We've been asked for a remote-controlled fire monitor by the people who build fixed fire protection for tank farms, hangars and timber yards. They bolt it on top of their own standpipe, wire it to their panel and aim it from a safe distance. It's a mid-priced product, about 300 a year. It has to put out 20 l/s of water or foam at 6 bar, take up to 10 bar, throw about 50 m, and go from straight jet to a wide fog of at least 80 degrees within 6 seconds. Aiming: at least 300 degrees round, from 35 down to 80 up, at 10 degrees a second or better. If the power dies it must stay where it points, and someone must be able to aim it by hand. It lives outdoors, so IP65.

The standpipe ends in a DN80 PN16 flange, 195 mm across, with four 18 mm holes on a 160 mm circle. Keep everything within 400 mm of the pipe's centre and 900 mm above the joint, whichever way it points. Beside the pipe you can also use the space down to 150 mm below the joint. Two people have to lift it, so 35 kg at most. They give us 24 V DC, 135 W running with short peaks up to 10 A, and RS-485, and want the water pressure reported back. Some will add a 2 kg flame detector that must follow the jet; it has two M5 screws 52 mm apart.

We're a machining and welding shop. There's no money for dies or moulds at this volume, and our fixtures won't hold bought enclosures for drilling.

## Design

**What the water does to the machine**

At 0.6 MPa water leaves at √(2 × 600,000/1000) = 34.6 m/s, so 20 l/s would need about 580 mm² of outlet without losses. I estimate 40 kPa lost in the loop and spider and an outlet coefficient of 0.95, which leave 0.95 × √(560/600) = 0.92 of the flow, 8% too little. The outlet is therefore 580/0.92 = 630 mm². At 1.0 MPa it would recoil with 2pA = 1.26 kN without losses, and I take that as the working load. Pressure also tries to part every swivel.

**Bringing the jet back over the pipe**

The simplest layout is one elbow, a tilt swivel and an elbow into the nozzle. With 95 mm radius elbows and a swivel 106 mm long between welds, the jet would then leave 95 + 106 + 95 = 296 mm off the pan axis. Recoil would twist the pan drive with about 370 N m. Splitting the water into two symmetrical arms cures that, but needs a second tilt swivel.

I use a single loop. The water rises through the pan swivel, turns sideways, climbs a return bend, crosses the tilt swivel and comes back to the centre. The jet's line passes through both axes, so recoil puts almost no torque on either drive. The price is four elbows and a reach of 334 mm.

The loop is 76 x 3 mm pipe in 304, where 20 l/s runs at 5.2 m/s. The worst elbow moment is 1.26 kN × (√(201² + 95²) + 95) mm = 400 N m. That is 33 MPa as straight pipe and roughly 82 MPa allowing for a bend this tight. The riser sees 539 N m where its taper ends, or 39 MPa. 304 yields at about 200 MPa.

**One swivel, used twice**

Pan and tilt use the same unit. Water thrust on it is 1.0 MPa × π/4 × 77.3² = 4.7 kN. Two bought angular contact bearings of 80 mm bore would be about 125 mm across and need shoulders and nuts to hold that thrust. Instead, two rows of 6.35 mm balls run in grooves cut in the housing and sleeve. They carry thrust and bending and hold the joint together. The rows are 30 mm apart, with 38 and 52 balls fed through radial holes and closed by plugs. I estimate 1.4 kN on the worst ball and 2,700 MPa at the contact, against 3,500 for a hardened race; a load test must confirm it.

This needs a steel that hardens, so housing and sleeve are 42CrMo4, which has to be coated against rust, wet bores included. An O-ring seals the water. Behind it a drain groove and a 3 mm tell-tale hole let leakage out before it reaches the balls.

**Holding the aim without power**

A spur drive would be more efficient, but each axis would need a brake, and a way to release it for hand aiming. I choose a single-start worm, module 1.5, on a 68-tooth bronze wheel that sits between the ball rows. Its lead angle is 4.9 degrees, so it holds while friction stays above about 0.08. An 8 mm square on the worm's rear end takes a hand key; one turn moves the axis 5.3 degrees. The key also drags the gearmotor round.

The gearmotor gives 2.5 N m at 120 rpm. With an estimated 32% mesh efficiency, the axis gets 2.5 × 68 × 0.32 = 54 N m, at 720/68 = 10.6 degrees a second. Tilt needs at most about 12 N m for a 6 kg barrel, taking its centre of mass as 200 mm out, and up to 5 N m for the detector, if its weight sits as far forward as the baffle. The rest of the 40 N m rating is for seal and ball friction.

Wheel pressure is estimated at 400 MPa at the 65 N m peak, where the bronze bears 425. A run-in mesh with less friction passes more torque for the same current, so the current limit must be set on a finished axis. Worm thrust is 1.27 kN at 65 N m and might reach 2.1 kN at a stall, so two angular contact bearings carry it. That stall would press the wheel with 400 × √(2.1/1.27) = 514 MPa, too much for the bronze. The 3.3 A limit must come down until a stalled, run-in axis stays within 65 N m, and the 6% margin there needs a full contact calculation.

Magnets in the wheel mark the ends of travel, and a lug meets a steel pin 1.5 degrees further on. With one 5 mm pin and a 5 mm lug, pan keeps 345 degrees. Tilt runs from 40 down to 90 up.

**Jet and fog from one sliding sleeve**

Swapping nozzles remotely would need a valve and a second outlet. Here a fixed baffle hangs in a 42 mm throat and leaves a conical gap 5.23 mm wide: π × 38.3 × 5.23 = 630 mm². The water leaves as a sheet at 45 degrees. With the sleeve forward, its bore gathers the sheet into a jet. Drawn back, the bore clears the sheet, which breaks on teeth between 48 slots. A six-vane spider upstream straightens the flow.

The sleeve travels 24 mm on two PTFE bands that stay at least 72 mm apart. A 300 N actuator with a self-locking screw moves it at 5 mm/s.

**Power across a turning joint**

A slip ring would have to fit round a 76 mm waterway, and the brief doesn't ask for endless rotation. Two coiled cables, for power and RS-485, take up the pan travel. They run from a junction box that hangs from the flange, beside the pipe, to the control box on the loop. The controller, three current-limited motor bridges and a pressure transmitter turn with it. Running current is about 5.5 A, and 7.7 A with every drive at its limit.

A flame detector's cable needs its own way into the control box, since every other gland and socket is taken. An M16 gland, shut by a blanking pin, and a six-pin socket with its plug wait for it there. No other lead has six pins, so the detector's 24 V can't reach a sensor by a swapped plug.

**What 300 a year allows**

Round pieces are turned, plates are laser-cut, and the elbows are bought fittings. The two boxes are sand-cast A356, since a pattern is affordable where a die isn't; they have draft, and posts cast in. Base, turning body and barrel are each welded first. Only then are the races hardened and ground and the worm's seats bored from them, so weld distortion doesn't set the 60 mm gear centres. That means holding a whole pipe loop in a grinder, which is the most awkward job in the product. Welding 42CrMo4 to 304 also needs preheat and 309L filler.

**Assembly and service**

Wheel and seals go on each sleeve. The turning body is lowered onto the base and locked with balls, then the barrel likewise. Each worm screws in past its wheel, followed by bearings, shim, cap and motor. Nozzle, boxes and the rest of the wiring come last. The motor's plugs are reached by unscrewing one cap, and the motor by removing its cover. Changing a water seal means taking out the worm and 90 balls, which I accept for a joint without bolts.

**Check against the brief**

- Flow, 20 l/s at 6 bar: calculated at 630 mm² × 34.6 m/s × 0.92 = 20 l/s; to be tested, since the losses are estimates. If it falls short, a shim behind the baffle widens the gap.
- 10 bar: calculated pipe stresses are low; every welded unit is to be pressure-tested.
- Throw of 50 m and fog of 80 degrees: to be tested, with foam as well as water.
- Jet to fog: 24/5 = 4.8 s at the actuator's rated speed; to be tested with water on the sleeve.
- Aiming range: the swivels give 345 degrees round, 40 down and 90 up; how the coiled cables wrap at both ends of pan is to be tested.
- Aiming speed: 10.6 degrees a second calculated; to be tested under pressure.
- Holding and hand aiming: the key is provided. Holding isn't shown, since grease and running-in may take friction below 0.08; it must be measured, and a smaller lead angle, or a motor brake with a hand release, added if it does. Creep under vibration and effort at the key to be tested.
- Flange: diameter, bolt circle and holes match; the 16 mm thickness is to be proved in the pressure test.
- Room: met, apart from the coiled cables. The outermost lead is about 345 mm from the centre, the actuator's rod reaches 820 mm with the jet about 75 degrees up, and the lowest gland is 102 mm below the joint. The coils' sag and swing over the full pan travel must still be worked out, and the coils shortened if they pass 150 mm down or 400 mm out.
- Mass: 29 to 32 kg estimated against 35 kg; to be weighed.
- Supply: calculated at 5.5 A × 24 V = 132 W running, without the detector, and 7.7 A at the limits; the running current is to be measured. If the load passes 135 W with the detector, the controller must keep the three drives from running together.
- RS-485 and pressure reporting: provided.
- Detector: the mounting is met, with two M5 holes 52 mm apart on the tilting block, and the control box has a gland and a socket for the cable. How that cable follows the tilt is to be tested, and the detector's draw must still be checked against the 135 − 132 = 3 W left of the running supply.
- IP65: to be tested. The alloy-steel swivels also rely on a sound coating. The exposed spray actuator, pressure transmitter and plug are listed without an IP rating, so IP65 versions must be specified.
- Mid price: not costed.

design.py (build123d, millimetres) builds the pieces and their assembly, and ends with product, the parts list, where each made piece names the folder of its shop programs. Its other words: bodies: what moves as one, the first standing still; joins: how the copies of a body hold; joints: a tree, each at 0 in the pose drawn; stops: copies that meet at the end of a range; couples: gears, screws, belts and cables; cables: drawn only; order: each copy with the way it comes from, and how far; show: about six seconds of the product at work; stands: false if it is held, hung or bolted down; mounted: what a wall, door or bench holds; part_of: the larger machine; yearly: how many are made in a year; spec: the ratings, loads, sizes and flows of such a product; drives: what moves each axis; tools: tool points with their payload; tolerances: datums, sizes and fits that matter, by piece. Part 1 of 3:

FILE: design.py
"""Remote-controlled robotic fire monitor, 20 l/s: two worm-driven swivels and a powered jet and fog nozzle."""

import math
from collections import namedtuple

from build123d import *


EDGE_BREAK, FINE_BREAK = 0.5, 0.3  # chamfers on cut edges

# Waterway
FLANGE_Z = 101.7  # the junction box hangs below the flange, beside the supply pipe
PIPE_D, PIPE_WALL, BEND_R, WELD_BEVEL = 76, 3, 95, 0.8  # EN 10253 elbows, type 3D
PIPE_BORE = PIPE_D - 2 * PIPE_WALL
FLANGE_D, FLANGE_T, FLANGE_PCD, FLANGE_HOLE = 195, 16, 160, 18  # GOST 33259 DN80 PN16
FLANGE_BORE, RISER_FOOT = 89.3, 5  # slip-on: the riser ends short of the gasket face, and a 3 mm fillet weld joins its end to the bore all round
RISER_D, RISER_WALL, TAPER_FROM, TAPER_TO, TAPER_R, FOOT_BLEND = 89, 3.5, 36, 84, 120, 2.5
BASE_TURN, ELEVATION = 6, 3
PAN_Z = 160

# Swivel: z along its axis from the plane of the worm, +y toward the worm, +x toward the motor
DRUM_D, DRUM_TOP, DRUM_BOTTOM, HUB_D, HUB_END, NECK_END = 132, 42, -26, 84, 67, -39
ROW_Z, PLUG_THREAD, PLUG_HEAD_D, PLUG_HEAD_H, PLUG_SEAT = 15, 8, 13, 3, 65
PLUG_SLOT, PLUG_SLOT_DEPTH = 2, 1.5
STUD_D, STUD_L, STUD_Z, STUD_ANGLE = 5, 8, -30, -78  # marks mid travel under the pan drum
# The races are cut in housing and sleeve; once all welds are made they are induction-hardened and ground.
# The worst ball, 1400 N at full pressure and recoil, presses with 2700 MPa where such races bear 3500.
BALL_D, RACE_HRC, RACE_CASE, RACE_STOCK = 6.35, 55, 1.5, 0.25
RACE_R, RACE_SHIFT = 3.25, 0.06  # each groove's centre lies beyond the balls' circle, so that they bear at 37 degrees
BALL_HOLE, PLUG_PITCH, PLUG_THREAD_L, PLUG_TAP_L = 7, 1, 5.5, 7  # the thread ends outside the outer race
RACE_RELIEF, RELIEF_OFFSET = 0.15, 14  # the races are cut back at the loading holes, so that the balls cross them unloaded
INNER_LAND, OUTER_LAND, LAND_PLAY, INNER_BALLS, OUTER_BALLS = 79, 107, 0.4, 38, 52
SLEEVE_BORE, SEAL_LAND, SEAL_PLAY, NOSE_Z, SHOULDER_Z = 67, 76.8, 0.5, 39, 9
COLLAR_D, COLLAR_Z = 100, -9.3
Groove = namedtuple("Groove", "d z0 z1")
# What seeps past the water seal runs out of the tell-tale hole; the lip ring keeps it from the balls, and lets spare grease out.
WET_GROOVE, LIP_GROOVE, DUST_GROOVE = Groove(72, 32.5, 36.5), Groove(72, 22.5, 26.5), Groove(103.9, -23.5, -20.7)
DRAIN, DRAIN_RAMP, DRAIN_HOLE = Groove(78.5, 27, 32), 1.7, 3
PIN_D, PIN_L, PIN_R, PIN_HOLE, PIN_ANGLES = 5, 12, 48, 5.1, (0, 215)  # pan takes the first stop pin, tilt both
LUG_W, LUG_FROM, LUG_TO, LUG_GAP = 5, 42.5, 49, 0.5  # the wheel's stop lug
KEY_W, KEY_L, KEY_Z, KEY_SEAT, KEY_WAY, KEY_FIT = 4, 12, 2, 2.5, 1.8, 0.02  # DIN 6885 A; it enters the wheel before the press begins
MAGNET_D, MAGNET_H, MAGNET_R = 5, 2, 45
SWITCH_THREAD, SWITCH_R, SWITCH_ANGLE, SWITCH_THREAD_L = 8, 49.5, 158, 12
NIPPLE_THREAD, NIPPLE_R, NIPPLE_ANGLE, NIPPLE_THREAD_L = 6, 50, 138, 8
PAN_RANGE, TILT_RANGE = (-172.5, 172.5), (-40 - ELEVATION, 90 - ELEVATION)
ROWS = ((INNER_LAND + LAND_PLAY / 2, ROW_Z, INNER_BALLS), (OUTER_LAND + LAND_PLAY / 2, -ROW_Z, OUTER_BALLS))

# Worm gearing, single start, right hand: it locks itself
# The wheel is throated: its hollow flanks wrap the hardened, polished worm and touch it along lines, with 310 MPa at 40 N m and 400 at 65, where the bronze bears 425.
CENTRES = 60
MODULE, TEETH, WORM_D, PRESSURE_ANGLE, BACKLASH = 1.5, 68, 17.6, 20, 0.2
WHEEL_W, WHEEL_RIM, WHEEL_BORE, WHEEL_PRESS, WORM_L, CHANNEL_D = 10, 106, 80, 0.08, 30, 22
THROAT_W = 6.6  # the width that bears; beyond it the teeth run on straight and let the grease in
LEAD_ANGLE = math.degrees(math.asin(MODULE / WORM_D))
LEAD = math.pi * MODULE / math.cos(math.radians(LEAD_ANGLE))
WHEEL_D = TEETH * LEAD / math.pi
WORM_TIP, WORM_ROOT = WORM_D + 2 * MODULE, WORM_D - 2.5 * MODULE
PAN_WHEEL_TURN, TILT_WHEEL_TURN = 180, 309.5  # where the lug stands
# a magnet lies under the switch at each end of travel, north up at one end and south up at the other
END_ANGLES = ([(SWITCH_ANGLE - PAN_WHEEL_TURN + end) % 360 for end in PAN_RANGE], [(SWITCH_ANGLE - TILT_WHEEL_TURN + end) % 360 for end in TILT_RANGE])

# Drive: z along the worm from the mesh, +x away from the swivel
TUNNEL_D, TUNNEL_REAR, MOUNT_D, MOUNT_BACK, MOUNT_FACE, MOUNT_PCD = 42, -75, 86, 67, 77, 75
CAP_AF, CAP_H = 41, 8
BEARING_D, BEARING_BORE, BEARING_W, REAR_BEARING, FRONT_BEARING = 30, 10, 9, -61, 64  # 7200 B, face to face
TUNNEL_BORE, SEAT_SPARE = 28, 1.5  # seats, cap thread and motor pilot are cut after welding, placed from the ground races
SHIM_BORE, SHIM_T, END_PLAY = 22, 0.5, 0.05  # the shim is chosen on assembly to leave this play
MOUNT_BOSS = 63  # keeps the motor plate's holes blind
TUNNEL_SPIGOT, CAP_THREAD, CAP_THREAD_END, FINE_PITCH, RELIEF_W = 38, 35, -66.5, 1.5, 2.5
SEAL_D, SEAL_W, SQUARE_AF, SQUARE_L, WORM_REAR = 19, 7, 8, 14, -99
MOTOR_SEAL_BORE, MOTOR_SEAL_Z = 14, 56  # a second lip seal shuts the gear room off from the motor
TANG_T, TANG_FROM, TANG_TO = 5, 73.5, 80
COUPLING_D, COUPLING_FROM, COUPLING_TO, COUPLING_FLOOR, COUPLING_SCREW_Z = 18, 74.5, 99, 83.5, (87.5, 94.5)
PLATE_D, PLATE_HUB, PLATE_PCD, PLATE_CBORE, PLATE_CBORE_DEPTH, PLATE_THREAD_L = 66, 45, 56, 7.6, 4.4, 7.1
MOTOR_D, MOTOR_FACE, MOTOR_L, MOTOR_PILOT, MOTOR_PCD, SHAFT_D, SHAFT_L, SHAFT_FLAT = 42, 102, 112, 25, 35, 8, 18, 3
HEADER_X, HEADERS = -10, {"motor": ("VH", 2, -7), "encoder": ("XH", 4, 7)}  # side-entry sockets on the motor's end, under the cover's cap
TUNNEL_FRONT = FRONT_BEARING + BEARING_W
FLUSH_WELD = 3  # bevel of the seam under the motor plate, which is milled flat with its seat
COVER_D, COVER_END, FOOT_T, COVER_CAP_T, SPANNER_D, SPANNER_PCD, SPANNER_DEPTH = 60, 231, 6, 5, 5, 36, 3
BOSS_W, BOSS_L, BOSS_Z, BOSS_TOP = 26, 42, 121, 38
COVER_WALL, GASKET_T, GASKET_SET, GASKET_BORE, FOOT_RECESS, LEAD_HOLE = 3, 1, 0.8, 56, 3, 16
COVER_THREAD, COVER_THREAD_FROM, COVER_SEAL_BORE, COVER_CAP_BORE, COVER_CAP_FROM = 56, 211, 56.6, 48, 213
FOOT_Z, TUBE_END = MOUNT_FACE + GASKET_SET, COVER_END - COVER_CAP_T
COVER_GROOVE = Groove(53.4, TUBE_END - 3, TUBE_END)

# Loop
ELBOW_Z = PAN_Z + HUB_END
CROSS_Z, TILT_Z = ELBOW_Z + BEND_R, ELBOW_Z + 3 * BEND_R
TILT_X = BEND_R - NECK_END
LOOP_X = TILT_X + HUB_END
PORT_X, PORT_Z, PORT_D, PORT_FROM, PORT_TO = 131, 399, 20, -10, 13
STALK_D, STALK_WALL, STALK_HOLE, STALK_FROM, STALK_SEAT, PORT_THREAD, PORT_THREAD_L, PORT_WAY = 14, 3.5, 14.25, 34, 7, 12, 12, 5

# Boxes: x and y across the back, z toward the lid
# Both are sand-cast with their posts, since the shop's machines take no bought enclosure as a blank
Case = namedtuple("Case", "w h corner screw post room_r")  # post: the solid corner round each screw
CONTROL, JUNCTION = Case(180, 180, 8, 8.5, 17, 30), Case(115, 90, 4, 5.5, 15, 18)
CONTROL_DEPTH, LID_DEPTH, JUNCTION_DEPTH, JUNCTION_LID_T, EDGE_R, DRAFT = 70, 30, 50, 5, 2, 1
CONTROL_X, CONTROL_Y, CONTROL_Z = 179, -65, 290
LID_CBORE, LID_CBORE_DEPTH = 10.6, 4
CASE_WALL, LID_TOP, INNER_DRAFT, CORD_D, CORD_GROOVE_W, CORD_GROOVE_DEPTH = 5, 4, 1.5, 2, 2.5, 1.6
PAD_D, PAD_TOP, POST_D, POST_TOP, POST_THREAD_L, LID_THREAD_L = 13, 6, 10, 11, 7.3, 11
CONTROL_FIXINGS, JUNCTION_FIXINGS, VENT_AT = (144, 90), (76, 48), (-30, -40)
BOARD_W, BOARD_H, BOARD_T, BOARD_HOLE, BOARD_R, BOARD_PITCH, STRIP_PITCH = 130, 120, 1.6, 3.2, 3, (60, 55), 62
Series = namedtuple("Series", "pitch row ends depth height mated")
SERIES = {"VH": Series(3.96, 0.35, 5.8, 9.7, 11, 16.5), "XH": Series(2.5, 0.525, 4.9, 5.75, 7, 9.8)}  # JST wire-to-board connectors
VH_POST_HOLE, VH_PEG_HOLE, VH_PEG_AT = 1.7, 1.4, (-1.5, 3.4)  # the key peg's place is from pin 1
Socket = namedtuple("Socket", "series pins x y turn")
# Sockets of one series and pin count have one pin-out; supply, bus and detector each have a size of their own, so that no swapped lead does harm.
SOCKETS = {"power": Socket("VH", 3, 28, -42, 0), "bus": Socket("XH", 5, 46, -42, 0), "pan motor": Socket("VH", 2, -48, -42, 0), "tilt motor": Socket("VH", 2, -30, -42, 0),
           "tilt encoder": Socket("XH", 4, -14, -42, 0), "pan encoder": Socket("XH", 4, 2, -42, 0), "spray position": Socket("XH", 3, 49, -8, 90),
           "spray motor": Socket("XH", 2, 49, 6, 90), "pan home": Socket("XH", 3, 49, 19, 90), "tilt home": Socket("XH", 3, 49, 32, 90),
           "pressure": Socket("XH", 3, 49, 45, 90), "detector": Socket("XH", 6, 49, -26, 90)}
THERMAL_PAD, THERMAL_PAD_AT = (34, 18), (-38, -20)
BOARD_SCREWS = [(i * BOARD_PITCH[0], j * BOARD_PITCH[1]) for j in (-1, 0, 1) for i in (-1, 0, 1) if i or j]
STRIP_SCREWS = [(-STRIP_PITCH / 2, 0), (STRIP_PITCH / 2, 0)]
BACK_T, BACK_DROP = 5, 7
BACK_WINDOWS = ((0, -45, 110, 66), (40, 40, 34, 70))  # x, y, width, height
SADDLE_X, SADDLE_W, SADDLE_TIP = (122, 188), 60, 26
JUNCTION_ANGLE, JUNCTION_R, JUNCTION_Z = 225, 105, -33
BRACKET_T, BRACKET_W, BRACKET_FROM, BRACKET_DROP, BRACKET_SCREW = 4, 96, 72, 86, (80, 35)
Gland = namedtuple("Gland", "thread af height bore")
GLANDS = {12: Gland(12, 14, 18, 6.5), 16: Gland(16, 18, 22, 9), 20: Gland(20, 22, 24, 12.5)}
TWIN_HOLE, TWIN_PITCH, REDUCED_HOLE = 6.5, 7, 8  # sealing inserts of M20 glands, for two leads and for one thin cable
TWIN_X = TWIN_PITCH / 2
# Gland holes: thread, the wall's outward direction, place along the wall, height above the back
CONTROL_ENTRIES = [(16, -90, -56, 47), (20, -90, -27, 47), (12, -90, 0, 47), (20, -90, 26, 47), (20, -90, 53, 47),
                   (16, 0, 34, 54), (16, 0, 4, 54), (12, 0, 47, 27), (12, 0, 19, 27), (12, 0, -9, 27), (16, 0, -26, 54)]
JUNCTION_ENTRIES = [(16, 0, 10, 29), (16, 0, -16, 29), (20, -90, -29, 28), (16, -90, 0, 28), (12, -90, 29, 28)]

# Nozzle: z along the jet from the tilt axis, +y up
SPIGOT_COLLAR_D, SPIGOT_COLLAR_Z, BLOCK_FROM, BLOCK_TO, BLOCK_W, BLOCK_CORNER = 83, 118, 130, 158, 93, 14
ACCESSORY_PITCH, ACCESSORY_Z, ACCESSORY_DEPTH = 52, 137, 8
BODY_D, BODY_FACE, BARREL_D, BARREL_FROM, HEAD_D, HEAD_FROM, MOUTH = 84, 264, 92, 182, 99, 271, 296
SLIDE_BORE, SLIDE_END, MOUTH_D, MOUTH_STEP, FOG_TEETH, FOG_SLOT, FOG_BORE = 73.1, 289, 86, 293.5, 48, 2.5, 75
BAFFLE_D, BAFFLE_FACE, BAFFLE_BOSS_D, BAFFLE_BOSS_TOP, BAFFLE_FLATS = 50, 266, 26, 271, 20
NOZZLE_THREAD, NOZZLE_PITCH, NOZZLE_THREAD_END, NOZZLE_RELIEF, BODY_SEAT, BODY_BORE, SPIGOT_SEAT, SPIDER_SEAT = 72, 2, 147, 4, 79, 62, 68, 67
SPIDER_FROM, SPIDER_L, VANES, VANE_T, VANE_R = 160, 22, 6, 2.5, 4.5
THROAT_D, THROAT_END, CONE_FROM, BAFFLE_LIFT, BAFFLE_BACK = 42, 252, 226, 7.4, 245  # 630 mm2 for 20 l/s at 6 bar, with 8% for losses
STEM_D, STEM_END_D, STEM_FROM, STEM_STEP, STEM_TO = 12, 8, 148, 268, 279
SLIDE_PLAY, SKIRT_END, STROKE_BACK, STROKE_OUT = 0.6, 217, 22, 2  # drawn right back, the bore is clear of the sheet of water and the teeth stand in it
# The sleeve rides on two PTFE bands, 72 mm apart or more, and one greased O-ring; its metal never touches the body.
BAND_W, BAND_T, BAND_PLAY, BAND_END_PLAY, BAND_SLIT, NOSE_BAND_Z, SKIRT_BAND_Z = 4, 1.55, 0.1, 0.2, 2, 260, 185.5
SPIGOT_GROOVE, SLIDE_GROOVE = Groove(64.8, 154, 156.8), Groove(67.8, 250, 254)
FORK_W, FORK_T, FORK_H, FORK_GAP, FORK_FLOOR, FORK_CORNER, ROD_Y, FRONT_FORK = 31, 16, 31, 20.1, 11.5, 4, 69, 285
REAR_FORK, FORK_SCREW_PITCH, FORK_GRIP, FORK_THREAD_L = 138, 10, 6, 7.1
ROD_D, GEAR_CASE_D, CAN_D, CAN_FLAT, CAN_X, CAN_Y, CAN_END = 20, 43, 46, 19, 40, -2, 252

UP = (Align.CENTER, Align.CENTER, Align.MIN)
DOWN = (Align.CENTER, Align.CENTER, Align.MAX)
C = namedtuple("C", "size")  # a chamfer at a corner of an outline
R = namedtuple("R", "size")  # a radius at a corner of an outline


def sin(degrees):
    return math.sin(math.radians(degrees))


def cos(degrees):
    return math.cos(math.radians(degrees))


def tan(degrees):
    return math.tan(math.radians(degrees))


def polar(r, degrees):
    return r * cos(degrees), r * sin(degrees)


def trace(corners):
    """A closed outline as (x, y, r): r is the radius of the arc that ends there, positive to the left, 0 for a line."""
    path = []
    for before, here, after in zip(corners[-1:] + corners[:-1], corners, corners[1:] + corners[:1]):
        p = Vector(*here[:2])
        if len(here) == 2:
            path.append((p.X, p.Y, 0))
            continue
        come, go = (p - Vector(*before[:2])).normalized(), (Vector(*after[:2]) - p).normalized()
        size, is_round = here[2].size, isinstance(here[2], R)
        leg = size * tan(come.get_angle(go) / 2) if is_round else size
        a, b = p - come * leg, p + go * leg
        path += [(a.X, a.Y, 0), (b.X, b.Y, math.copysign(size, come.cross(go).Z) if is_round else 0)]
    return path


def outline(corners, plane=Plane.XY):
    """A sketch through corners (x, y), each with its chamfer or radius."""
    path = trace(corners)
    with BuildSketch(plane) as sketch:
        with BuildLine():
            for a, b in zip(path[-1:] + path[:-1], path):
                if b[2]:
                    RadiusArc(a[:2], b[:2], -b[2])
                elif math.dist(a[:2], b[:2]) > 1e-6:
                    Line(a[:2], b[:2])
        make_face()
    return sketch.sketch


def radii(corners):
    return [(c[0] / 2, *c[1:]) for c in corners]


def section(corners):
    """The half section of a turned piece, through corners (diameter, z)."""
    return outline(radii(corners), Plane.XZ)


def ring(bore, d, z0, z1):
    return section([(bore, z0), (d, z0), (d, z1), (bore, z1)])


def grid(pitch_x, pitch_y):
    return [(i * pitch_x / 2, j * pitch_y / 2) for i, j in ((-1, -1), (1, -1), (1, 1), (-1, 1))]


def bolt_circle(pcd, first=45):
    return [polar(pcd / 2, first + 90 * k) for k in range(4)]


def facing(origin, way):
    """A place whose z axis points out of the work."""
    return Location(Plane(origin, z_dir=way))


# ---------------------------------------------------------------- base and pipework

FLANGE = [(FLANGE_BORE, 0, C(0.5)), (FLANGE_D, 0, C(1)), (FLANGE_D, FLANGE_T, C(1)), (FLANGE_BORE, FLANGE_T, C(0.5))]
BRACKET_SCREWS = [Vector(BRACKET_SCREW[0], side * BRACKET_SCREW[1]).rotate(Axis.Z, JUNCTION_ANGLE) for side in (-1, 1)]
FLANGE_FACES = ((FLANGE_T, (0, 0, 1)), (0, (0, 0, -1)))


def make_inlet_flange():
    with BuildPart() as flange:
        revolve(section(FLANGE), Axis.Z)
        for places, d in ((bolt_circle(FLANGE_PCD, 0), FLANGE_HOLE), ([(at.X, at.Y) for at in BRACKET_SCREWS], 6)):
            with Locations(*[facing((*at, z), out) for at in places for z, out in FLANGE_FACES]):
                CounterSinkHole(d / 2, d / 2 + EDGE_BREAK, FLANGE_T, 90)
    return flange.part


RISER_TOP = PAN_Z + NECK_END
FOOT_D, FOOT_RIM = RISER_D + 2 * (FOOT_BLEND + FINE_BREAK) + 0.2, FLANGE_T + 0.5  # the foot is flared, and the outer weld dressed into the blend
RISER = [(RISER_D - 2 * RISER_WALL, RISER_FOOT, C(EDGE_BREAK)), (RISER_D, RISER_FOOT, C(0.5)), (RISER_D, FLANGE_T), (FOOT_D, FLANGE_T), (FOOT_D, FOOT_RIM, C(FINE_BREAK)),
         (RISER_D, FOOT_RIM, R(FOOT_BLEND)), (RISER_D, TAPER_FROM, R(TAPER_R)), (PIPE_D, TAPER_TO, R(TAPER_R)), (PIPE_D, RISER_TOP, C(WELD_BEVEL)),
         (PIPE_D - 2 * RISER_WALL, RISER_TOP, C(FINE_BREAK)), (PIPE_D - 2 * RISER_WALL, TAPER_TO, R(TAPER_R)), (RISER_D - 2 * RISER_WALL, TAPER_FROM, R(TAPER_R))]


def make_riser():
    with BuildPart() as riser:
        revolve(section(RISER), Axis.Z)
    return riser.part


def make_elbow():
    """A quarter turn about z, from +x to +y, bevelled for welding."""
    with BuildPart() as elbow:
        with BuildSketch(Plane.XZ):
            with Locations((BEND_R, 0)):
                Circle(PIPE_D / 2)
                Circle(PIPE_BORE / 2, mode=Mode.SUBTRACT)
        revolve(axis=Axis.Z, revolution_arc=90)
        for origin, way in (((BEND_R, 0, 0), (0, 1, 0)), ((0, BEND_R, 0), (1, 0, 0))):
            bevel = section([(PIPE_D - 2 * WELD_BEVEL - 2, -1), (PIPE_D + 2, -1), (PIPE_D + 2, WELD_BEVEL + 1)])
            revolve(facing(origin, way) * bevel, Axis(origin, way), mode=Mode.SUBTRACT)
    return elbow.part


CROSS_L = LOOP_X - BEND_R
CROSS_PIPE = [(PIPE_BORE, 0, C(FINE_BREAK)), (PIPE_D, 0, C(WELD_BEVEL)), (PIPE_D, CROSS_L, C(WELD_BEVEL)), (PIPE_BORE, CROSS_L, C(FINE_BREAK))]
STALK_ENTRY = facing((PIPE_D / 2, 0, PORT_X - BEND_R), (1, 0, 0))


def make_cross_pipe():
    """Bevelled for welding, like the elbows."""
    with BuildPart() as pipe:
        revolve(section(CROSS_PIPE), Axis.Z)
        with Locations(STALK_ENTRY):
            Hole(STALK_HOLE / 2, 4 * PIPE_WALL)
    return pipe.part


STALK_L = PORT_Z - STALK_SEAT - CROSS_Z - STALK_FROM


def make_sensor_stalk():
    with BuildPart() as stalk:
        Cylinder(STALK_D / 2, STALK_L, align=UP)
        Hole(STALK_D / 2 - STALK_WALL)
    return stalk.part


PORT_FLOOR = PORT_FROM + 4
PORT = [(0, PORT_FROM), (PORT_D, PORT_FROM, C(1.5)), (PORT_D, PORT_TO, C(0.5)), (PORT_THREAD, PORT_TO), (PORT_THREAD, PORT_TO - PORT_THREAD_L),
        (PORT_THREAD - FINE_PITCH, PORT_TO - PORT_THREAD_L), (PORT_THREAD - FINE_PITCH, PORT_FLOOR), (0, PORT_FLOOR)]


def make_sensor_socket():
    with BuildPart() as socket:
        revolve(section(PORT), Axis.Z)
        with Locations(facing((PORT_D / 2, 0, 0), (1, 0, 0))):
            CounterBoreHole(PORT_WAY / 2, STALK_HOLE / 2, PORT_D / 2 - STALK_SEAT, PORT_D / 2)
    return socket.part


# ---------------------------------------------------------------- swivels

INNER_BORE, LAND_END, SEAL_BORE, SEAL_FROM = INNER_LAND + LAND_PLAY, ROW_Z + 4.5, SEAL_LAND + SEAL_PLAY, ROW_Z + 7
PIN_Z, LUG_TOP = WHEEL_W / 2 + LUG_GAP, SHOULDER_Z - LUG_GAP
STOP_PINS = [polar(PIN_R, angle) for angle in PIN_ANGLES]


def housing_section(seal_bore=SEAL_BORE):
    return [(OUTER_LAND + LAND_PLAY, DRUM_BOTTOM, C(1)), (DRUM_D, DRUM_BOTTOM, C(1)), (DRUM_D, DRUM_TOP, R(1.5)), (HUB_D, DRUM_TOP, R(1)),
            (PIPE_D, HUB_END, C(WELD_BEVEL)), (PIPE_BORE, HUB_END), (PIPE_BORE, NOSE_Z + 1), (seal_bore, NOSE_Z + 1), (seal_bore, SEAL_FROM),
            (INNER_BORE, LAND_END), (INNER_BORE, SHOULDER_Z, C(0.3)), (OUTER_LAND + LAND_PLAY, SHOULDER_Z, R(0.5))]


DRAIN_SECTION = [(SEAL_BORE, DRAIN.z0), (DRAIN.d, DRAIN.z0 + DRAIN_RAMP), (DRAIN.d, DRAIN.z1 - DRAIN_RAMP), (SEAL_BORE, DRAIN.z1)]
TELL_TALE = facing((0, DRUM_D / 2, (DRAIN.z0 + DRAIN.z1) / 2), (0, 1, 0))  # lowest on the tilt swivel


def make_swivel_housing():
    with BuildPart() as housing:
        revolve(section(housing_section()), Axis.Z)
        revolve(section(DRAIN_SECTION), Axis.Z, mode=Mode.SUBTRACT)
        with Locations(TELL_TALE):
            Hole(DRAIN_HOLE / 2, (DRUM_D - SEAL_LAND) / 2)
        for pitch, z, _ in ROWS:
            with Locations((0, 0, z)):
                Torus(pitch / 2 - RACE_SHIFT, RACE_R, mode=Mode.SUBTRACT)
            with Locations((0, -RELIEF_OFFSET, z)):
                Torus(pitch / 2 - RACE_SHIFT - RELIEF_OFFSET, RACE_R + RACE_RELIEF, mode=Mode.SUBTRACT)
            # loading hole, with the plug's thread and seat
            with Locations(facing((0, -PLUG_SEAT, z), (0, -1, 0))):
                Cylinder(BALL_HOLE / 2, PLUG_SEAT - pitch / 2 + 3, align=DOWN, mode=Mode.SUBTRACT)
                Cylinder(PLUG_THREAD / 2, PLUG_TAP_L, align=DOWN, mode=Mode.SUBTRACT)
                Cylinder(PLUG_HEAD_D / 2 + 0.25, PLUG_HEAD_H, align=UP, mode=Mode.SUBTRACT)
        # channel for the worm
        with BuildSketch(Plane.YZ):
            with Locations((CENTRES + CHANNEL_D / 2, 0)):
                SlotCenterToCenter(CHANNEL_D, CHANNEL_D)
        extrude(amount=DRUM_D / 2, both=True, mode=Mode.SUBTRACT)
        # the stop pins are bonded in, home on the flat floors of their holes
        with Locations(*[(*at, PIN_Z) for at in STOP_PINS]):
            Cylinder(PIN_HOLE / 2, PIN_L, align=UP, mode=Mode.SUBTRACT)
        with Locations((*polar(SWITCH_R, SWITCH_ANGLE), DRUM_TOP)):
            CounterBoreHole((SWITCH_THREAD - 1) / 2, SWITCH_THREAD / 2, SWITCH_THREAD_L + 2, DRUM_TOP - SHOULDER_Z + 1)
        with Locations((*polar(NIPPLE_R, NIPPLE_ANGLE), DRUM_TOP)):
            CounterBoreHole((NIPPLE_THREAD - 1) / 2, NIPPLE_THREAD / 2, NIPPLE_THREAD_L, DRUM_TOP - SHOULDER_Z + 1)
    return housing.part


WHEEL_SEAT = WHEEL_BORE + WHEEL_PRESS
KEY_PLANE = Plane((WHEEL_BORE / 2 - KEY_SEAT, 0, KEY_Z), x_dir=(0, 0, 1), z_dir=(1, 0, 0))


def sleeve_section(seat=WHEEL_SEAT):
    return [(PIPE_BORE - 1, NECK_END), (PIPE_D, NECK_END, C(WELD_BEVEL)), (PIPE_D, DRUM_BOTTOM, R(1)), (OUTER_LAND, DRUM_BOTTOM, C(0.5)),
            (OUTER_LAND, COLLAR_Z, C(0.3)), (COLLAR_D, COLLAR_Z, R(0.5)), (COLLAR_D, -WHEEL_W / 2), (seat, -WHEEL_W / 2), (seat, WHEEL_W / 2),
            (INNER_LAND, WHEEL_W / 2 + 2), (INNER_LAND, LAND_END), (SEAL_LAND, ROW_Z + 6), (SEAL_LAND, NOSE_Z, C(0.8)), (SLEEVE_BORE, NOSE_Z, C(0.5)),
            (SLEEVE_BORE, NECK_END + 6)]


def key_outline(width):
    return KEY_PLANE * SlotOverall(KEY_L, width)


def make_swivel_sleeve():
    key_seat = key_outline(KEY_W - KEY_FIT)
    with BuildPart() as sleeve:
        revolve(section(sleeve_section()), Axis.Z)
        for pitch, z, _ in ROWS:
            with Locations((0, 0, z)):
                Torus(pitch / 2 + RACE_SHIFT, RACE_R, mode=Mode.SUBTRACT)
        for groove in (WET_GROOVE, LIP_GROOVE, DUST_GROOVE):
            revolve(ring(groove.d, groove.d + 6, groove.z0, groove.z1), Axis.Z, mode=Mode.SUBTRACT)
        extrude(key_seat, KEY_W, mode=Mode.SUBTRACT)
    return sleeve.part


def worm_gap(d):
    """Width of the worm's groove at diameter d."""
    return LEAD / 2 + (d - WORM_D) * tan(PRESSURE_ANGLE)


THROAT_R = WORM_D / 2 - MODULE
FLANK_DEPTHS = (11, 10, 9, 8, 7)  # from the worm's axis, for the wheel's flank from root to rim


def worm_flank(side, depth, z):
    """Where a flank of the worm's thread, with its backlash, lies along the worm, at a depth toward the wheel and a height z."""
    wrapped = max(-THROAT_W / 2, min(z, THROAT_W / 2))
    crest = LEAD * math.atan2(wrapped, depth) / math.tau + (z - wrapped) * tan(LEAD_ANGLE)
    return crest + side * (LEAD + BACKLASH - worm_gap(2 * math.hypot(depth, wrapped))) / 2


def wheel_flank(side, depth, z):
    """The point of the wheel that mates with that point of the worm: they touch as its normal passes through the pitch line."""
    along = worm_flank(side, depth, z)
    slope = (worm_flank(side, depth + 0.01, z) - along) / 0.01
    touch = (CENTRES - WHEEL_D / 2 - depth) / slope
    return Vector(CENTRES - depth, touch, z).rotate(Axis.Z, math.degrees(2 * (along - touch) / WHEEL_D))


def wheel_gap(z):
    """The section at height z of the gap between two teeth, about +x."""
    left, right = ([wheel_flank(side, depth, z) for depth in FLANK_DEPTHS] for side in (1, -1))
    return Wire([Edge.make_spline(right), Edge.make_line(right[-1], left[-1]), Edge.make_spline(left[::-1]), Edge.make_line(left[0], right[0])])


def wheel_section(lug=()):
    """The blank without its throat; lug is the ring that the stop lug is milled from."""
    return [(WHEEL_BORE, -WHEEL_W / 2, C(0.8)), (WHEEL_RIM, -WHEEL_W / 2), (WHEEL_RIM, WHEEL_W / 2), *lug, (WHEEL_BORE, WHEEL_W / 2, C(0.8))]


LUG_RING = [(2 * LUG_TO, WHEEL_W / 2), (2 * LUG_TO, LUG_TOP), (2 * LUG_FROM, LUG_TOP), (2 * LUG_FROM, WHEEL_W / 2)]
MAGNET_POCKETS = [polar(MAGNET_R, angle) for angle in sorted({*END_ANGLES[0], *END_ANGLES[1]})]


def make_worm_wheel():
    gap = Solid.make_loft([wheel_gap(k * (WHEEL_W + 0.4) / 8) for k in range(-4, 5)])
    with BuildPart() as wheel:
        revolve(section(wheel_section()), Axis.Z)
        Torus(CENTRES, THROAT_R, mode=Mode.SUBTRACT)
        with PolarLocations(0, TEETH, 180 / TEETH):
            add(gap, mode=Mode.SUBTRACT)
        with BuildSketch(Plane.XY.offset(WHEEL_W / 2)):
            Circle(LUG_TO)
            Circle(LUG_FROM, mode=Mode.SUBTRACT)
            Rectangle(LUG_TO, LUG_W, align=(Align.MIN, Align.CENTER), mode=Mode.INTERSECT)
        extrude(amount=LUG_TOP - WHEEL_W / 2)
        Box(WHEEL_BORE / 2 + KEY_WAY, KEY_W + KEY_FIT, WHEEL_W, align=(Align.MIN, Align.CENTER, Align.CENTER), mode=Mode.SUBTRACT)
        with Locations(*[(*at, WHEEL_W / 2) for at in MAGNET_POCKETS]):
            Hole((MAGNET_D + 0.1) / 2, MAGNET_H)
    return wheel.part


def plug_section(row):
    """A plain pilot fills the loading hole down to the floor of the race."""
    tip, pilot = ROWS[row][0] / 2 - RACE_SHIFT + RACE_R + RACE_RELIEF - PLUG_SEAT, BALL_HOLE - 0.3
    return [(0, tip), (pilot, tip, C(0.3)), (pilot, -PLUG_THREAD_L - (PLUG_THREAD - pilot) / 2), (PLUG_THREAD, -PLUG_THREAD_L),
            (PLUG_THREAD, 0), (PLUG_HEAD_D, 0), (PLUG_HEAD_D, PLUG_HEAD_H, R(1)), (0, PLUG_HEAD_H)]


PLUG_RELIEF = Groove(6.6, -1.5, 0)


def ball_plug(row):
    with BuildPart() as plug:
        revolve(section(plug_section(row)), Axis.Z)
        revolve(ring(PLUG_RELIEF.d, PLUG_THREAD, PLUG_RELIEF.z0, PLUG_RELIEF.z1), Axis.Z, mode=Mode.SUBTRACT)
        with Locations((0, 0, PLUG_HEAD_H)):
            Box(PLUG_HEAD_D + 2, PLUG_SLOT, PLUG_SLOT_DEPTH, align=DOWN, mode=Mode.SUBTRACT)
    return plug.part


def make_long_ball_plug():
    return ball_plug(0)


def make_short_ball_plug():
    return ball_plug(1)


# ---------------------------------------------------------------- worm drives

CAP_TAP = Groove(CAP_THREAD, TUNNEL_REAR, CAP_THREAD_END + 1.5 * FINE_PITCH)
CAP_CORE = Groove(CAP_THREAD - FINE_PITCH, TUNNEL_REAR, CAP_TAP.z1 + 1.5 * FINE_PITCH)
REAR_SEAT = Groove(BEARING_D, TUNNEL_REAR, REAR_BEARING + BEARING_W + SEAT_SPARE)
FRONT_SEAT = Groove(BEARING_D, MOTOR_SEAL_Z, TUNNEL_FRONT)
TUNNEL = [(TUNNEL_BORE, TUNNEL_REAR), (TUNNEL_D, TUNNEL_REAR, C(0.5)), (TUNNEL_D, MOUNT_BOSS), (TUNNEL_SPIGOT, MOUNT_BOSS),
          (TUNNEL_SPIGOT, TUNNEL_FRONT - 0.2, C(FLUSH_WELD)), (TUNNEL_BORE, TUNNEL_FRONT - 0.2, C(1.5))]


def make_worm_tunnel():
    with BuildPart() as tunnel:
        revolve(section(TUNNEL), Axis.Z)
        for recess in (CAP_TAP, CAP_CORE, REAR_SEAT, FRONT_SEAT):
            revolve(ring(TUNNEL_BORE - 1, *recess), Axis.Z, mode=Mode.SUBTRACT)
        revolve(section([(BEARING_D, CAP_CORE.z1), (BEARING_D + 1, CAP_CORE.z1), (BEARING_D, CAP_CORE.z1 + 0.5)]), Axis.Z, mode=Mode.SUBTRACT)
        # saddle for the drum
        with Locations(facing((-CENTRES, 0, 0), (0, 1, 0))):
            Hole(DRUM_D / 2)
    return tunnel.part


PLATE_SEAT = PLATE_D + 0.06


def mount_section(stock=0.0):
    seat, floor = PLATE_SEAT - 2 * stock, TUNNEL_FRONT + stock
    return [(TUNNEL_SPIGOT + 0.1, MOUNT_BOSS, C(0.5)), (PLATE_D, MOUNT_BOSS, C(1)), (PLATE_D, MOUNT_BACK), (MOUNT_D, MOUNT_BACK, C(1)), (MOUNT_D, MOUNT_FACE, C(0.5)),
            (seat, MOUNT_FACE, C(0.4)), (seat, floor), (TUNNEL_SPIGOT + 0.1, floor, C(FLUSH_WELD + stock))]


def make_motor_flange():
    with BuildPart() as flange:
        revolve(section(mount_section()), Axis.Z)
        with Locations(*[(*at, MOUNT_FACE) for at in bolt_circle(MOUNT_PCD)]):
            Hole(5 / 2)
        with Locations(*[(*at, TUNNEL_FRONT) for at in bolt_circle(PLATE_PCD, 0)]):
            Hole(4 / 2, PLATE_THREAD_L)
    return flange.part


SHAFT_BODY, JOURNAL_D = 13.7, BEARING_BORE + 0.008


def worm_section(stock=0.0):
    rear, ramp, journal, land = REAR_BEARING + BEARING_W, (WORM_TIP - SHAFT_BODY) / 2, JOURNAL_D + stock, MOTOR_SEAL_BORE + stock
    return [(0, WORM_REAR), (BEARING_BORE - 0.1, WORM_REAR, C(0.6)), (BEARING_BORE - 0.1, REAR_BEARING - 1), (journal, REAR_BEARING - 0.5), (journal, rear),
            (SHAFT_BODY, rear), (SHAFT_BODY, -WORM_L / 2 - ramp), (WORM_TIP, -WORM_L / 2), (WORM_TIP, WORM_L / 2), (land, WORM_L / 2 + ramp),
            (land, FRONT_BEARING, C(0.3)), (journal, FRONT_BEARING), (journal, TUNNEL_FRONT), (BEARING_BORE - 0.1, TANG_FROM),
            (BEARING_BORE - 0.1, TANG_TO, C(0.6)), (0, TANG_TO)]


def worm_groove():
    """One turn of the groove, which faces the wheel at z = 0."""
    corners = [(-d / 2, side * worm_gap(d) / 2) for d, side in ((WORM_ROOT, -1), (WORM_TIP + 1, -1), (WORM_TIP + 1, 1), (WORM_ROOT, 1))]
    with BuildPart() as groove:
        sweep(outline(corners, Plane.XZ), Edge.make_helix(LEAD, LEAD, WORM_D / 2).rotate(Axis.Z, 180), is_frenet=True)
    return groove.part


def make_worm():
    groove = worm_groove()
    with BuildPart() as worm:
        revolve(section(worm_section()), Axis.Z)
        for turn in range(-5, 5):
            add(Pos(0, 0, turn * LEAD) * groove, mode=Mode.SUBTRACT)
        # tang for the coupling, and square for a small hand key, which aims the monitor when the power fails
        with BuildSketch(Plane.XY.offset(TANG_FROM)):
            Circle(BEARING_BORE)
            Rectangle(2 * BEARING_BORE, TANG_T, mode=Mode.SUBTRACT)
        extrude(amount=TANG_TO - TANG_FROM, mode=Mode.SUBTRACT)
        with BuildSketch(Plane.XY.offset(WORM_REAR)):
            Circle(BEARING_BORE)
            Rectangle(SQUARE_AF, SQUARE_AF, mode=Mode.SUBTRACT)
        extrude(amount=SQUARE_L, mode=Mode.SUBTRACT)
    return worm.part


CAP_NOSE, CAP_BACK, CAP_CORNERS = REAR_BEARING - SHIM_T - END_PLAY, TUNNEL_REAR - CAP_H, 46.5
SEAL_Z = CAP_NOSE - SEAL_W - 1
CAP_RELIEF = Groove(CAP_THREAD - 2.2, TUNNEL_REAR, TUNNEL_REAR + RELIEF_W)
WORM_CAP = [(BEARING_BORE + 0.6, CAP_BACK), (CAP_CORNERS, CAP_BACK, C(1.5)), (CAP_CORNERS, TUNNEL_REAR), (CAP_THREAD, TUNNEL_REAR), (CAP_THREAD, CAP_THREAD_END, C(1)),
            (BEARING_D - 0.5, CAP_THREAD_END), (BEARING_D - 0.5, CAP_NOSE, C(0.3)), (SEAL_D, CAP_NOSE, C(0.5)), (SEAL_D, SEAL_Z), (BEARING_BORE + 0.6, SEAL_Z)]
CAP_HEX = [polar(CAP_AF / 2 / cos(30), 60 * k) for k in range(6)]


def make_worm_cap():
    with BuildPart() as cap:
        revolve(section(WORM_CAP), Axis.Z)
        revolve(ring(CAP_RELIEF.d, CAP_THREAD, CAP_RELIEF.z0, CAP_RELIEF.z1), Axis.Z, mode=Mode.SUBTRACT)
        extrude(outline(CAP_HEX, Plane.XY.offset(CAP_BACK)), CAP_NOSE - CAP_BACK, mode=Mode.INTERSECT)
    return cap.part


MOTOR_PLATE = [(MOTOR_PILOT + 0.05, TUNNEL_FRONT, C(0.3)), (PLATE_D, TUNNEL_FRONT, C(0.5)), (PLATE_D, MOUNT_FACE), (PLATE_HUB, MOUNT_FACE),
               (PLATE_HUB, MOTOR_FACE, C(0.5)), (MOTOR_PILOT + 0.05, MOTOR_FACE, C(0.4))]
SINK = {3: 6.72, 4: 8.96}  # ISO 10642 heads


def make_motor_plate():
    with BuildPart() as plate:
        revolve(section(MOTOR_PLATE), Axis.Z)
        with Locations(*[facing((*at, TUNNEL_FRONT), (0, 0, -1)) for at in bolt_circle(MOTOR_PCD)]):
            CounterBoreHole(4.5 / 2, PLATE_CBORE / 2, PLATE_CBORE_DEPTH)
        with BuildSketch(Plane.XY.offset(TUNNEL_FRONT)):
            with Locations(*bolt_circle(PLATE_PCD, 0)):
                Circle(4.5 / 2)
        extrude(amount=MOUNT_FACE - TUNNEL_FRONT, mode=Mode.SUBTRACT)
        with Locations(*[(*at, MOUNT_FACE) for at in bolt_circle(PLATE_PCD, 0)]):
            Cone(0, SINK[4] / 2, SINK[4] / 2, align=DOWN, mode=Mode.SUBTRACT)
    return plate.part


COUPLING = [(0, COUPLING_FROM), (COUPLING_D, COUPLING_FROM, C(0.5)), (COUPLING_D, COUPLING_TO, C(0.5)), (SHAFT_D + 0.02, COUPLING_TO, C(0.4)),
            (SHAFT_D + 0.02, COUPLING_FLOOR), (0, COUPLING_FLOOR)]
SLOT_W, SLOT_FLOOR = TANG_T + 0.1, TANG_TO + 0.5


def make_coupling():
    with BuildPart() as coupling:
        revolve(section(COUPLING), Axis.Z)
        with Locations((0, 0, COUPLING_FROM)):
            Box(COUPLING_D + 2, SLOT_W, SLOT_FLOOR - COUPLING_FROM, align=UP, mode=Mode.SUBTRACT)
        with Locations(*[facing((COUPLING_D / 2, 0, z), (1, 0, 0)) for z in COUPLING_SCREW_Z]):
            Hole(4 / 2, COUPLING_D / 2 - 1)
    return coupling.part


def make_cover_gasket():
    with BuildPart() as gasket:
        with BuildSketch():
            Circle(MOUNT_D / 2)
            Circle(GASKET_BORE / 2, mode=Mode.SUBTRACT)
            with Locations(*bolt_circle(MOUNT_PCD)):
                Circle(5.5 / 2, mode=Mode.SUBTRACT)
        extrude(amount=GASKET_T)
    return gasket.part


COVER_BORE, FOOT_TOP = COVER_D - 2 * COVER_WALL, FOOT_Z + FOOT_T
TUBE_FROM = FOOT_TOP - FOOT_RECESS
COVER_FOOT = [(COVER_BORE, FOOT_Z, C(0.5)), (MOUNT_D, FOOT_Z, C(0.5)), (MOUNT_D, FOOT_TOP, C(1)), (COVER_D + 0.2, FOOT_TOP), (COVER_D + 0.2, TUBE_FROM), (COVER_BORE, TUBE_FROM)]


def make_cover_foot():
    with BuildPart() as foot:
        revolve(section(COVER_FOOT), Axis.Z)
        with Locations(*[(*at, FOOT_TOP) for at in bolt_circle(MOUNT_PCD)]):
            Hole(5.5 / 2)
    return foot.part


TUBE_RELIEF = Groove(COVER_THREAD + 0.4, COVER_THREAD_FROM - RELIEF_W, COVER_THREAD_FROM)


def tube_section(thread=COVER_THREAD):
    return [(COVER_BORE, TUBE_FROM), (COVER_D, TUBE_FROM), (COVER_D, TUBE_END), (COVER_SEAL_BORE, TUBE_END, C(0.4)), (COVER_SEAL_BORE, COVER_GROOVE.z0 - 1),
            (thread, COVER_GROOVE.z0 - 1 - (COVER_SEAL_BORE - thread) / 2), (thread, TUBE_RELIEF.z0), (COVER_BORE, TUBE_RELIEF.z0)]


def make_cover_tube():
    with BuildPart() as tube:
        revolve(section(tube_section()), Axis.Z)
        revolve(ring(COVER_BORE, *TUBE_RELIEF), Axis.Z, mode=Mode.SUBTRACT)
        with Locations(facing((COVER_D / 2, 0, BOSS_Z), (1, 0, 0))):
            Hole(LEAD_HOLE / 2, 4 * COVER_WALL)
    return tube.part


BOSS_FOOT, BOSS_MIDDLE = 27, (BOSS_W - BOSS_L) / 2
BOSS = [(y, BOSS_MIDDLE + z, R(3)) for y, z in grid(BOSS_W, BOSS_L)]


def make_gland_boss():
    """Origin on the cover's axis, under the gland."""
    with BuildPart() as boss:
        extrude(outline(BOSS, Plane.YZ.offset(BOSS_FOOT)), BOSS_TOP - BOSS_FOOT)
        Hole(COVER_D / 2)
        with Locations(facing((BOSS_TOP, 0, 0), (1, 0, 0))):
            Hole(20 / 2)
    return boss.part


COVER_CAP = [(COVER_CAP_BORE, COVER_CAP_FROM), (COVER_THREAD, COVER_CAP_FROM, C(1)), (COVER_THREAD, COVER_GROOVE.z0 - 1.5), (COVER_THREAD, TUBE_END), (COVER_D, TUBE_END),
             (COVER_D, COVER_END, R(1.5)), (0, COVER_END), (0, TUBE_END - 1), (COVER_CAP_BORE, TUBE_END - 1)]


def make_cover_cap():
    with BuildPart() as cap:
        revolve(section(COVER_CAP), Axis.Z)
        revolve(ring(COVER_GROOVE.d, COVER_THREAD, COVER_GROOVE.z0, COVER_GROOVE.z1), Axis.Z, mode=Mode.SUBTRACT)
        with Locations((-SPANNER_PCD / 2, 0, COVER_END), (SPANNER_PCD / 2, 0, COVER_END)):
            Hole(SPANNER_D / 2, SPANNER_DEPTH)
    return cap.part


# ---------------------------------------------------------------- boxes

def case_outside(case, inset=0.0):
    return [(x, y, R(case.corner - inset)) for x, y in grid(case.w - 2 * inset, case.h - 2 * inset)]


def case_room(case, inset=0.0):
    """The room inside a box; its wide corners clear the four screws, and turn the sealing cord gently."""
    return [(x, y, R(case.room_r - inset)) for x, y in grid(case.w - 2 * (CASE_WALL + inset), case.h - 2 * (CASE_WALL + inset))]


def cord_way(case):
    return case_room(case, -CASE_WALL / 2)


def lid_screws(case):
    return grid(case.w - 2 * case.screw, case.h - 2 * case.screw)


def entry(case, depth, thread, angle, along, height):
    """The place of a gland on the drafted wall."""
    out = (case.w if angle == 0 else case.h) / 2 - (depth - height) * tan(DRAFT)
    origin = (out, along, height) if angle == 0 else (along, -out, height)
    return facing(origin, (*polar(cos(DRAFT), angle), -sin(DRAFT)))


def cast_block(case, depth, stock=0.0):
    with BuildPart() as block:
        loft([outline(case_outside(case, depth * tan(DRAFT))), outline(case_outside(case, -stock * tan(DRAFT)), Plane.XY.offset(depth + stock))], ruled=True)
        fillet(block.edges().group_by(Axis.Z)[0], EDGE_R)
    return block.part


def cast_case(case, depth, floor, pads=(), posts=(), stock=0.0):
    """An open cast box, back at z = 0, with stock on its rim, pads and posts."""
    block = cast_block(case, depth, stock)
    with BuildPart() as box:
        add(block)
        loft([outline(case_room(case, (depth - floor) * tan(INNER_DRAFT)), Plane.XY.offset(floor)),
              outline(case_room(case, -stock * tan(INNER_DRAFT)), Plane.XY.offset(depth + stock))], ruled=True, mode=Mode.SUBTRACT)
        fillet(box.edges().filter_by_position(Axis.Z, floor - 0.01, floor + 0.01), EDGE_R)
        for places, d, top, foot in ((pads, PAD_D, PAD_TOP, ()), (posts, POST_D, POST_TOP, (R(EDGE_R),))):
            boss = section([(0, floor - 1), (d + 6, floor - 1), (d + 6, floor), (d + 2 * (top - floor) * tan(3), floor, *foot), (d - 2 * stock * tan(3), top + stock), (0, top + stock)])
            for x, y in places:
                revolve(Pos(x, y) * boss, Axis((x, y, 0), (0, 0, 1)))
    return box.part


def wiring_box(case, depth, fixings, posts, entries, screw, vents=()):
    casting = cast_case(case, depth, CASE_WALL, grid(*fixings), posts)
    with BuildPart() as box:
        add(casting)
        rim = Plane.XY.offset(depth)
        groove = outline(case_room(case, -(CASE_WALL + CORD_GROOVE_W) / 2), rim) - outline(case_room(case, -(CASE_WALL - CORD_GROOVE_W) / 2), rim)
        extrude(groove, CORD_GROOVE_DEPTH, (0, 0, -1), mode=Mode.SUBTRACT)
        with Locations(*[(*at, depth) for at in lid_screws(case)]):
            Hole(screw / 2, LID_THREAD_L)
        with Locations(*[(*at, POST_TOP) for at in posts]):
            Hole(3 / 2, POST_THREAD_L)
        with Locations(*[(*at, PAD_TOP) for at in grid(*fixings)]):
            Hole(5.5 / 2, PAD_TOP)
        for hole in entries:
            with Locations(entry(case, depth, *hole)):
                Hole(hole[0] / 2, CASE_WALL + 5)
        for at in vents:
            with Locations((*at, CASE_WALL)):
                Hole(12 / 2, CASE_WALL)
    return box.part


def make_control_box():
    return wiring_box(CONTROL, CONTROL_DEPTH, CONTROL_FIXINGS, BOARD_SCREWS, CONTROL_ENTRIES, 5, [VENT_AT])


def make_junction_box():
    return wiring_box(JUNCTION, JUNCTION_DEPTH, JUNCTION_FIXINGS, STRIP_SCREWS, JUNCTION_ENTRIES, 3)


def make_control_lid():
    casting = cast_case(CONTROL, LID_DEPTH, LID_TOP)
    with BuildPart() as lid:
        add(casting)
        with Locations(*[facing((*at, 0), (0, 0, -1)) for at in lid_screws(CONTROL)]):
            CounterBoreHole(5.5 / 2, LID_CBORE / 2, LID_CBORE_DEPTH)
    return lid.part


def make_junction_lid():
    with BuildPart() as lid:
        extrude(outline(case_outside(JUNCTION)), JUNCTION_LID_T)
        with Locations(*[(*at, JUNCTION_LID_T) for at in lid_screws(JUNCTION)]):
            CounterSinkHole(3.4 / 2, SINK[3] / 2, counter_sink_angle=90)
    return lid.part


BACK_PLATE = [(x, y - BACK_DROP * (y < 0), R(4)) for x, y in grid(CONTROL.w, CONTROL.h)]
BACK_CUTOUTS = [[(cx + x, cy + y, R(10)) for x, y in grid(w, h)] for cx, cy, w, h in BACK_WINDOWS]


def make_box_plate():
    with BuildPart() as plate:
        extrude(outline(BACK_PLATE), BACK_T)
        for window in BACK_CUTOUTS:
            extrude(outline(window), BACK_T, mode=Mode.SUBTRACT)
        with Locations(*grid(*CONTROL_FIXINGS)):
            Hole(5 / 2)
    return plate.part

def saddle_outline():
    """Origin on the pipe's axis."""
    reach = -CONTROL_Y - BACK_T
    with BuildSketch() as sketch:
        with Locations(((reach + SADDLE_TIP) / 2, 0)):
            Rectangle(reach - SADDLE_TIP, SADDLE_W)
        Circle(PIPE_D / 2, mode=Mode.SUBTRACT)
    return sketch.sketch


def make_box_saddle():
    with BuildPart() as saddle:
        extrude(saddle_outline(), BACK_T)
    return saddle.part


BRACKET_HOLES = [(x, y + JUNCTION_Z - FLANGE_T) for x, y in grid(*JUNCTION_FIXINGS)]


def make_junction_bracket():
    """Origin on the pan axis, on top of the flange."""
    inner = JUNCTION_R - BRACKET_T
    side = [(BRACKET_FROM, 0), (inner, 0, R(BRACKET_T)), (inner, -BRACKET_DROP), (JUNCTION_R, -BRACKET_DROP), (JUNCTION_R, BRACKET_T, R(2 * BRACKET_T)), (BRACKET_FROM, BRACKET_T)]
    with BuildPart() as bracket:
        extrude(outline(side, Plane.XZ), BRACKET_W / 2, both=True)
        ends = bracket.edges().filter_by(Axis.Z).group_by(Axis.X)[0] + bracket.edges().filter_by(Axis.X).group_by(Axis.Z)[0]
        fillet(ends, 5)
        with Locations(*[(BRACKET_SCREW[0], way * BRACKET_SCREW[1], BRACKET_T) for way in (-1, 1)]):
            Hole(6.6 / 2, BRACKET_T)
        with Locations(*[facing((JUNCTION_R, y, z), (1, 0, 0)) for y, z in BRACKET_HOLES]):
            Hole(5.5 / 2, BRACKET_T)
    return bracket.part


def make_controller_board():
    with BuildPart() as board:
        with BuildSketch():
            RectangleRounded(BOARD_W, BOARD_H, BOARD_R)
            with Locations(*BOARD_SCREWS):
                Circle(BOARD_HOLE / 2, mode=Mode.SUBTRACT)
            vh = SERIES["VH"]
            for socket in (socket for socket in SOCKETS.values() if socket.series == "VH"):
                with Locations((socket.x, socket.y + vh.row)):
                    with GridLocations(vh.pitch, 1, socket.pins, 1):
                        Circle(VH_POST_HOLE / 2, mode=Mode.SUBTRACT)
                    with Locations((VH_PEG_AT[0] - (socket.pins - 1) * vh.pitch / 2, VH_PEG_AT[1])):
                        Circle(VH_PEG_HOLE / 2, mode=Mode.SUBTRACT)
        extrude(amount=BOARD_T)
    return board.part


# ---------------------------------------------------------------- nozzle

SPIGOT_END = SPIDER_FROM - 0.5
SPIGOT_RELIEF = Groove(NOZZLE_THREAD - 3, BLOCK_FROM, BLOCK_FROM + NOZZLE_RELIEF)
SPIGOT = [(PIPE_BORE, BEND_R), (PIPE_D, BEND_R, C(WELD_BEVEL)), (PIPE_D, SPIGOT_COLLAR_Z - 4), (SPIGOT_COLLAR_D, SPIGOT_COLLAR_Z), (SPIGOT_COLLAR_D, BLOCK_FROM),
          (NOZZLE_THREAD, BLOCK_FROM), (NOZZLE_THREAD, NOZZLE_THREAD_END, C(1.4)), (SPIGOT_SEAT - 0.1, NOZZLE_THREAD_END), (SPIGOT_SEAT - 0.1, SPIGOT_END, C(0.7)),
          (BODY_BORE - 2, SPIGOT_END), (BODY_BORE - 2, BLOCK_FROM - 5)]


def make_outlet_spigot():
    with BuildPart() as spigot:
        revolve(section(SPIGOT), Axis.Z)
        for groove in (SPIGOT_RELIEF, SPIGOT_GROOVE):
            revolve(ring(groove.d, groove.d + 4, groove.z0, groove.z1), Axis.Z, mode=Mode.SUBTRACT)
    return spigot.part


BODY_FROM, BODY_STEP, SPIDER_TO, SLIDE_D = BLOCK_FROM + 0.5, SKIRT_END - STROKE_BACK, SPIDER_FROM + SPIDER_L, SLIDE_BORE - SLIDE_PLAY
BODY_RELIEF = Groove(NOZZLE_THREAD + 0.5, NOZZLE_THREAD_END, NOZZLE_THREAD_END + NOZZLE_RELIEF)
NOSE_BAND, SKIRT_BAND = (Groove(d, z - (BAND_W + BAND_END_PLAY) / 2, z + (BAND_W + BAND_END_PLAY) / 2)
                         for d, z in ((SLIDE_BORE - BAND_PLAY - 2 * BAND_T, NOSE_BAND_Z), (BODY_D + BAND_PLAY + 2 * BAND_T, SKIRT_BAND_Z)))


def body_section(thread=NOZZLE_THREAD):
    return [(thread, BODY_FROM), (BODY_SEAT, BODY_FROM, C(0.7)), (BODY_SEAT, BLOCK_TO), (BODY_D, BLOCK_TO), (BODY_D, BODY_STEP, C(1)), (SLIDE_D, BODY_STEP),
            (SLIDE_D, BODY_FACE, C(0.5)), (THROAT_D + 2 * (BODY_FACE - THROAT_END), BODY_FACE), (THROAT_D, THROAT_END), (THROAT_D, THROAT_END - 4), (BODY_BORE, CONE_FROM),
            (BODY_BORE, SPIDER_TO), (SPIDER_SEAT, SPIDER_TO), (SPIDER_SEAT, SPIDER_FROM + 1.5), (SPIGOT_SEAT, SPIDER_FROM), (SPIGOT_SEAT, BODY_RELIEF.z1 + 2),
            (NOZZLE_THREAD - NOZZLE_PITCH, BODY_RELIEF.z1), (thread, BODY_RELIEF.z1)]


def make_nozzle_body():
    with BuildPart() as body:
        revolve(section(body_section()), Axis.Z)
        revolve(ring(NOZZLE_THREAD - 1, *BODY_RELIEF), Axis.Z, mode=Mode.SUBTRACT)
        for groove in (SLIDE_GROOVE, NOSE_BAND):
            revolve(ring(groove.d, SLIDE_BORE, groove.z0, groove.z1), Axis.Z, mode=Mode.SUBTRACT)
    return body.part


BLOCK = [(x, y, C(BLOCK_CORNER)) for x, y in grid(BLOCK_W, BLOCK_W)]
FORK_Y, BLOCK_BORE, BLOCK_SCREW_Z = BLOCK_W / 2, BODY_SEAT + 0.1, 152
# the detector head takes the pair on the -x face, which is clear of box and elbow at every elevation
ACCESSORY_HOLES = [facing((*at, ACCESSORY_Z), way) for side in (-ACCESSORY_PITCH / 2, ACCESSORY_PITCH / 2)
                   for at, way in (((BLOCK_W / 2, side), (1, 0, 0)), ((side, -BLOCK_W / 2), (0, -1, 0)), ((-BLOCK_W / 2, side), (-1, 0, 0)))]


def fork_screws(z):
    return [facing((side * FORK_SCREW_PITCH / 2, FORK_Y, z), (0, 1, 0)) for side in (-1, 1)]


def make_nozzle_block():
    with BuildPart() as block:
        extrude(outline(BLOCK, Plane.XY.offset(BLOCK_FROM)), BLOCK_TO - BLOCK_FROM)
        with Locations((0, 0, BLOCK_TO)):
            Hole(BLOCK_BORE / 2)
        chamfer(block.faces().filter_by(Axis.Z).edges(), EDGE_BREAK)
        with Locations(*ACCESSORY_HOLES):
            Hole(5 / 2, ACCESSORY_DEPTH)
        with Locations(*fork_screws(REAR_FORK)):
            Hole(4 / 2, 10)
        with Locations(facing((-BLOCK_W / 2, 0, BLOCK_SCREW_Z), (-1, 0, 0))):
            Hole(6 / 2, 10)
    return block.part


SPIDER_D = SPIDER_SEAT + 0.08
SPIDER = [(STEM_END_D + 0.1, SPIDER_FROM), (SPIDER_D, SPIDER_FROM, C(0.7)), (SPIDER_D, SPIDER_TO, C(0.7)), (STEM_END_D + 0.1, SPIDER_TO)]


def spider_window():
    """The way between two vanes, about +x."""
    apex = VANE_T / 2 / sin(180 / VANES)
    with BuildSketch() as window:
        Polygon((apex, 0), *[Vector(apex, 0) + polar(BODY_BORE, side * 180 / VANES) for side in (-1, 1)], align=None)
        Circle(BODY_BORE / 2 - 0.5, mode=Mode.INTERSECT)
        fillet(window.vertices().filter_by(lambda v: abs(v.Y) > 1 or v.X < 2 * apex), VANE_R)
    return window.sketch


def make_spider():
    window = spider_window()
    with BuildPart() as spider:
        revolve(section(SPIDER), Axis.Z)
        with BuildSketch(Plane.XY.offset(SPIDER_FROM)):
            with PolarLocations(0, VANES):
                add(window)
        extrude(amount=SPIDER_L, mode=Mode.SUBTRACT)
    return spider.part
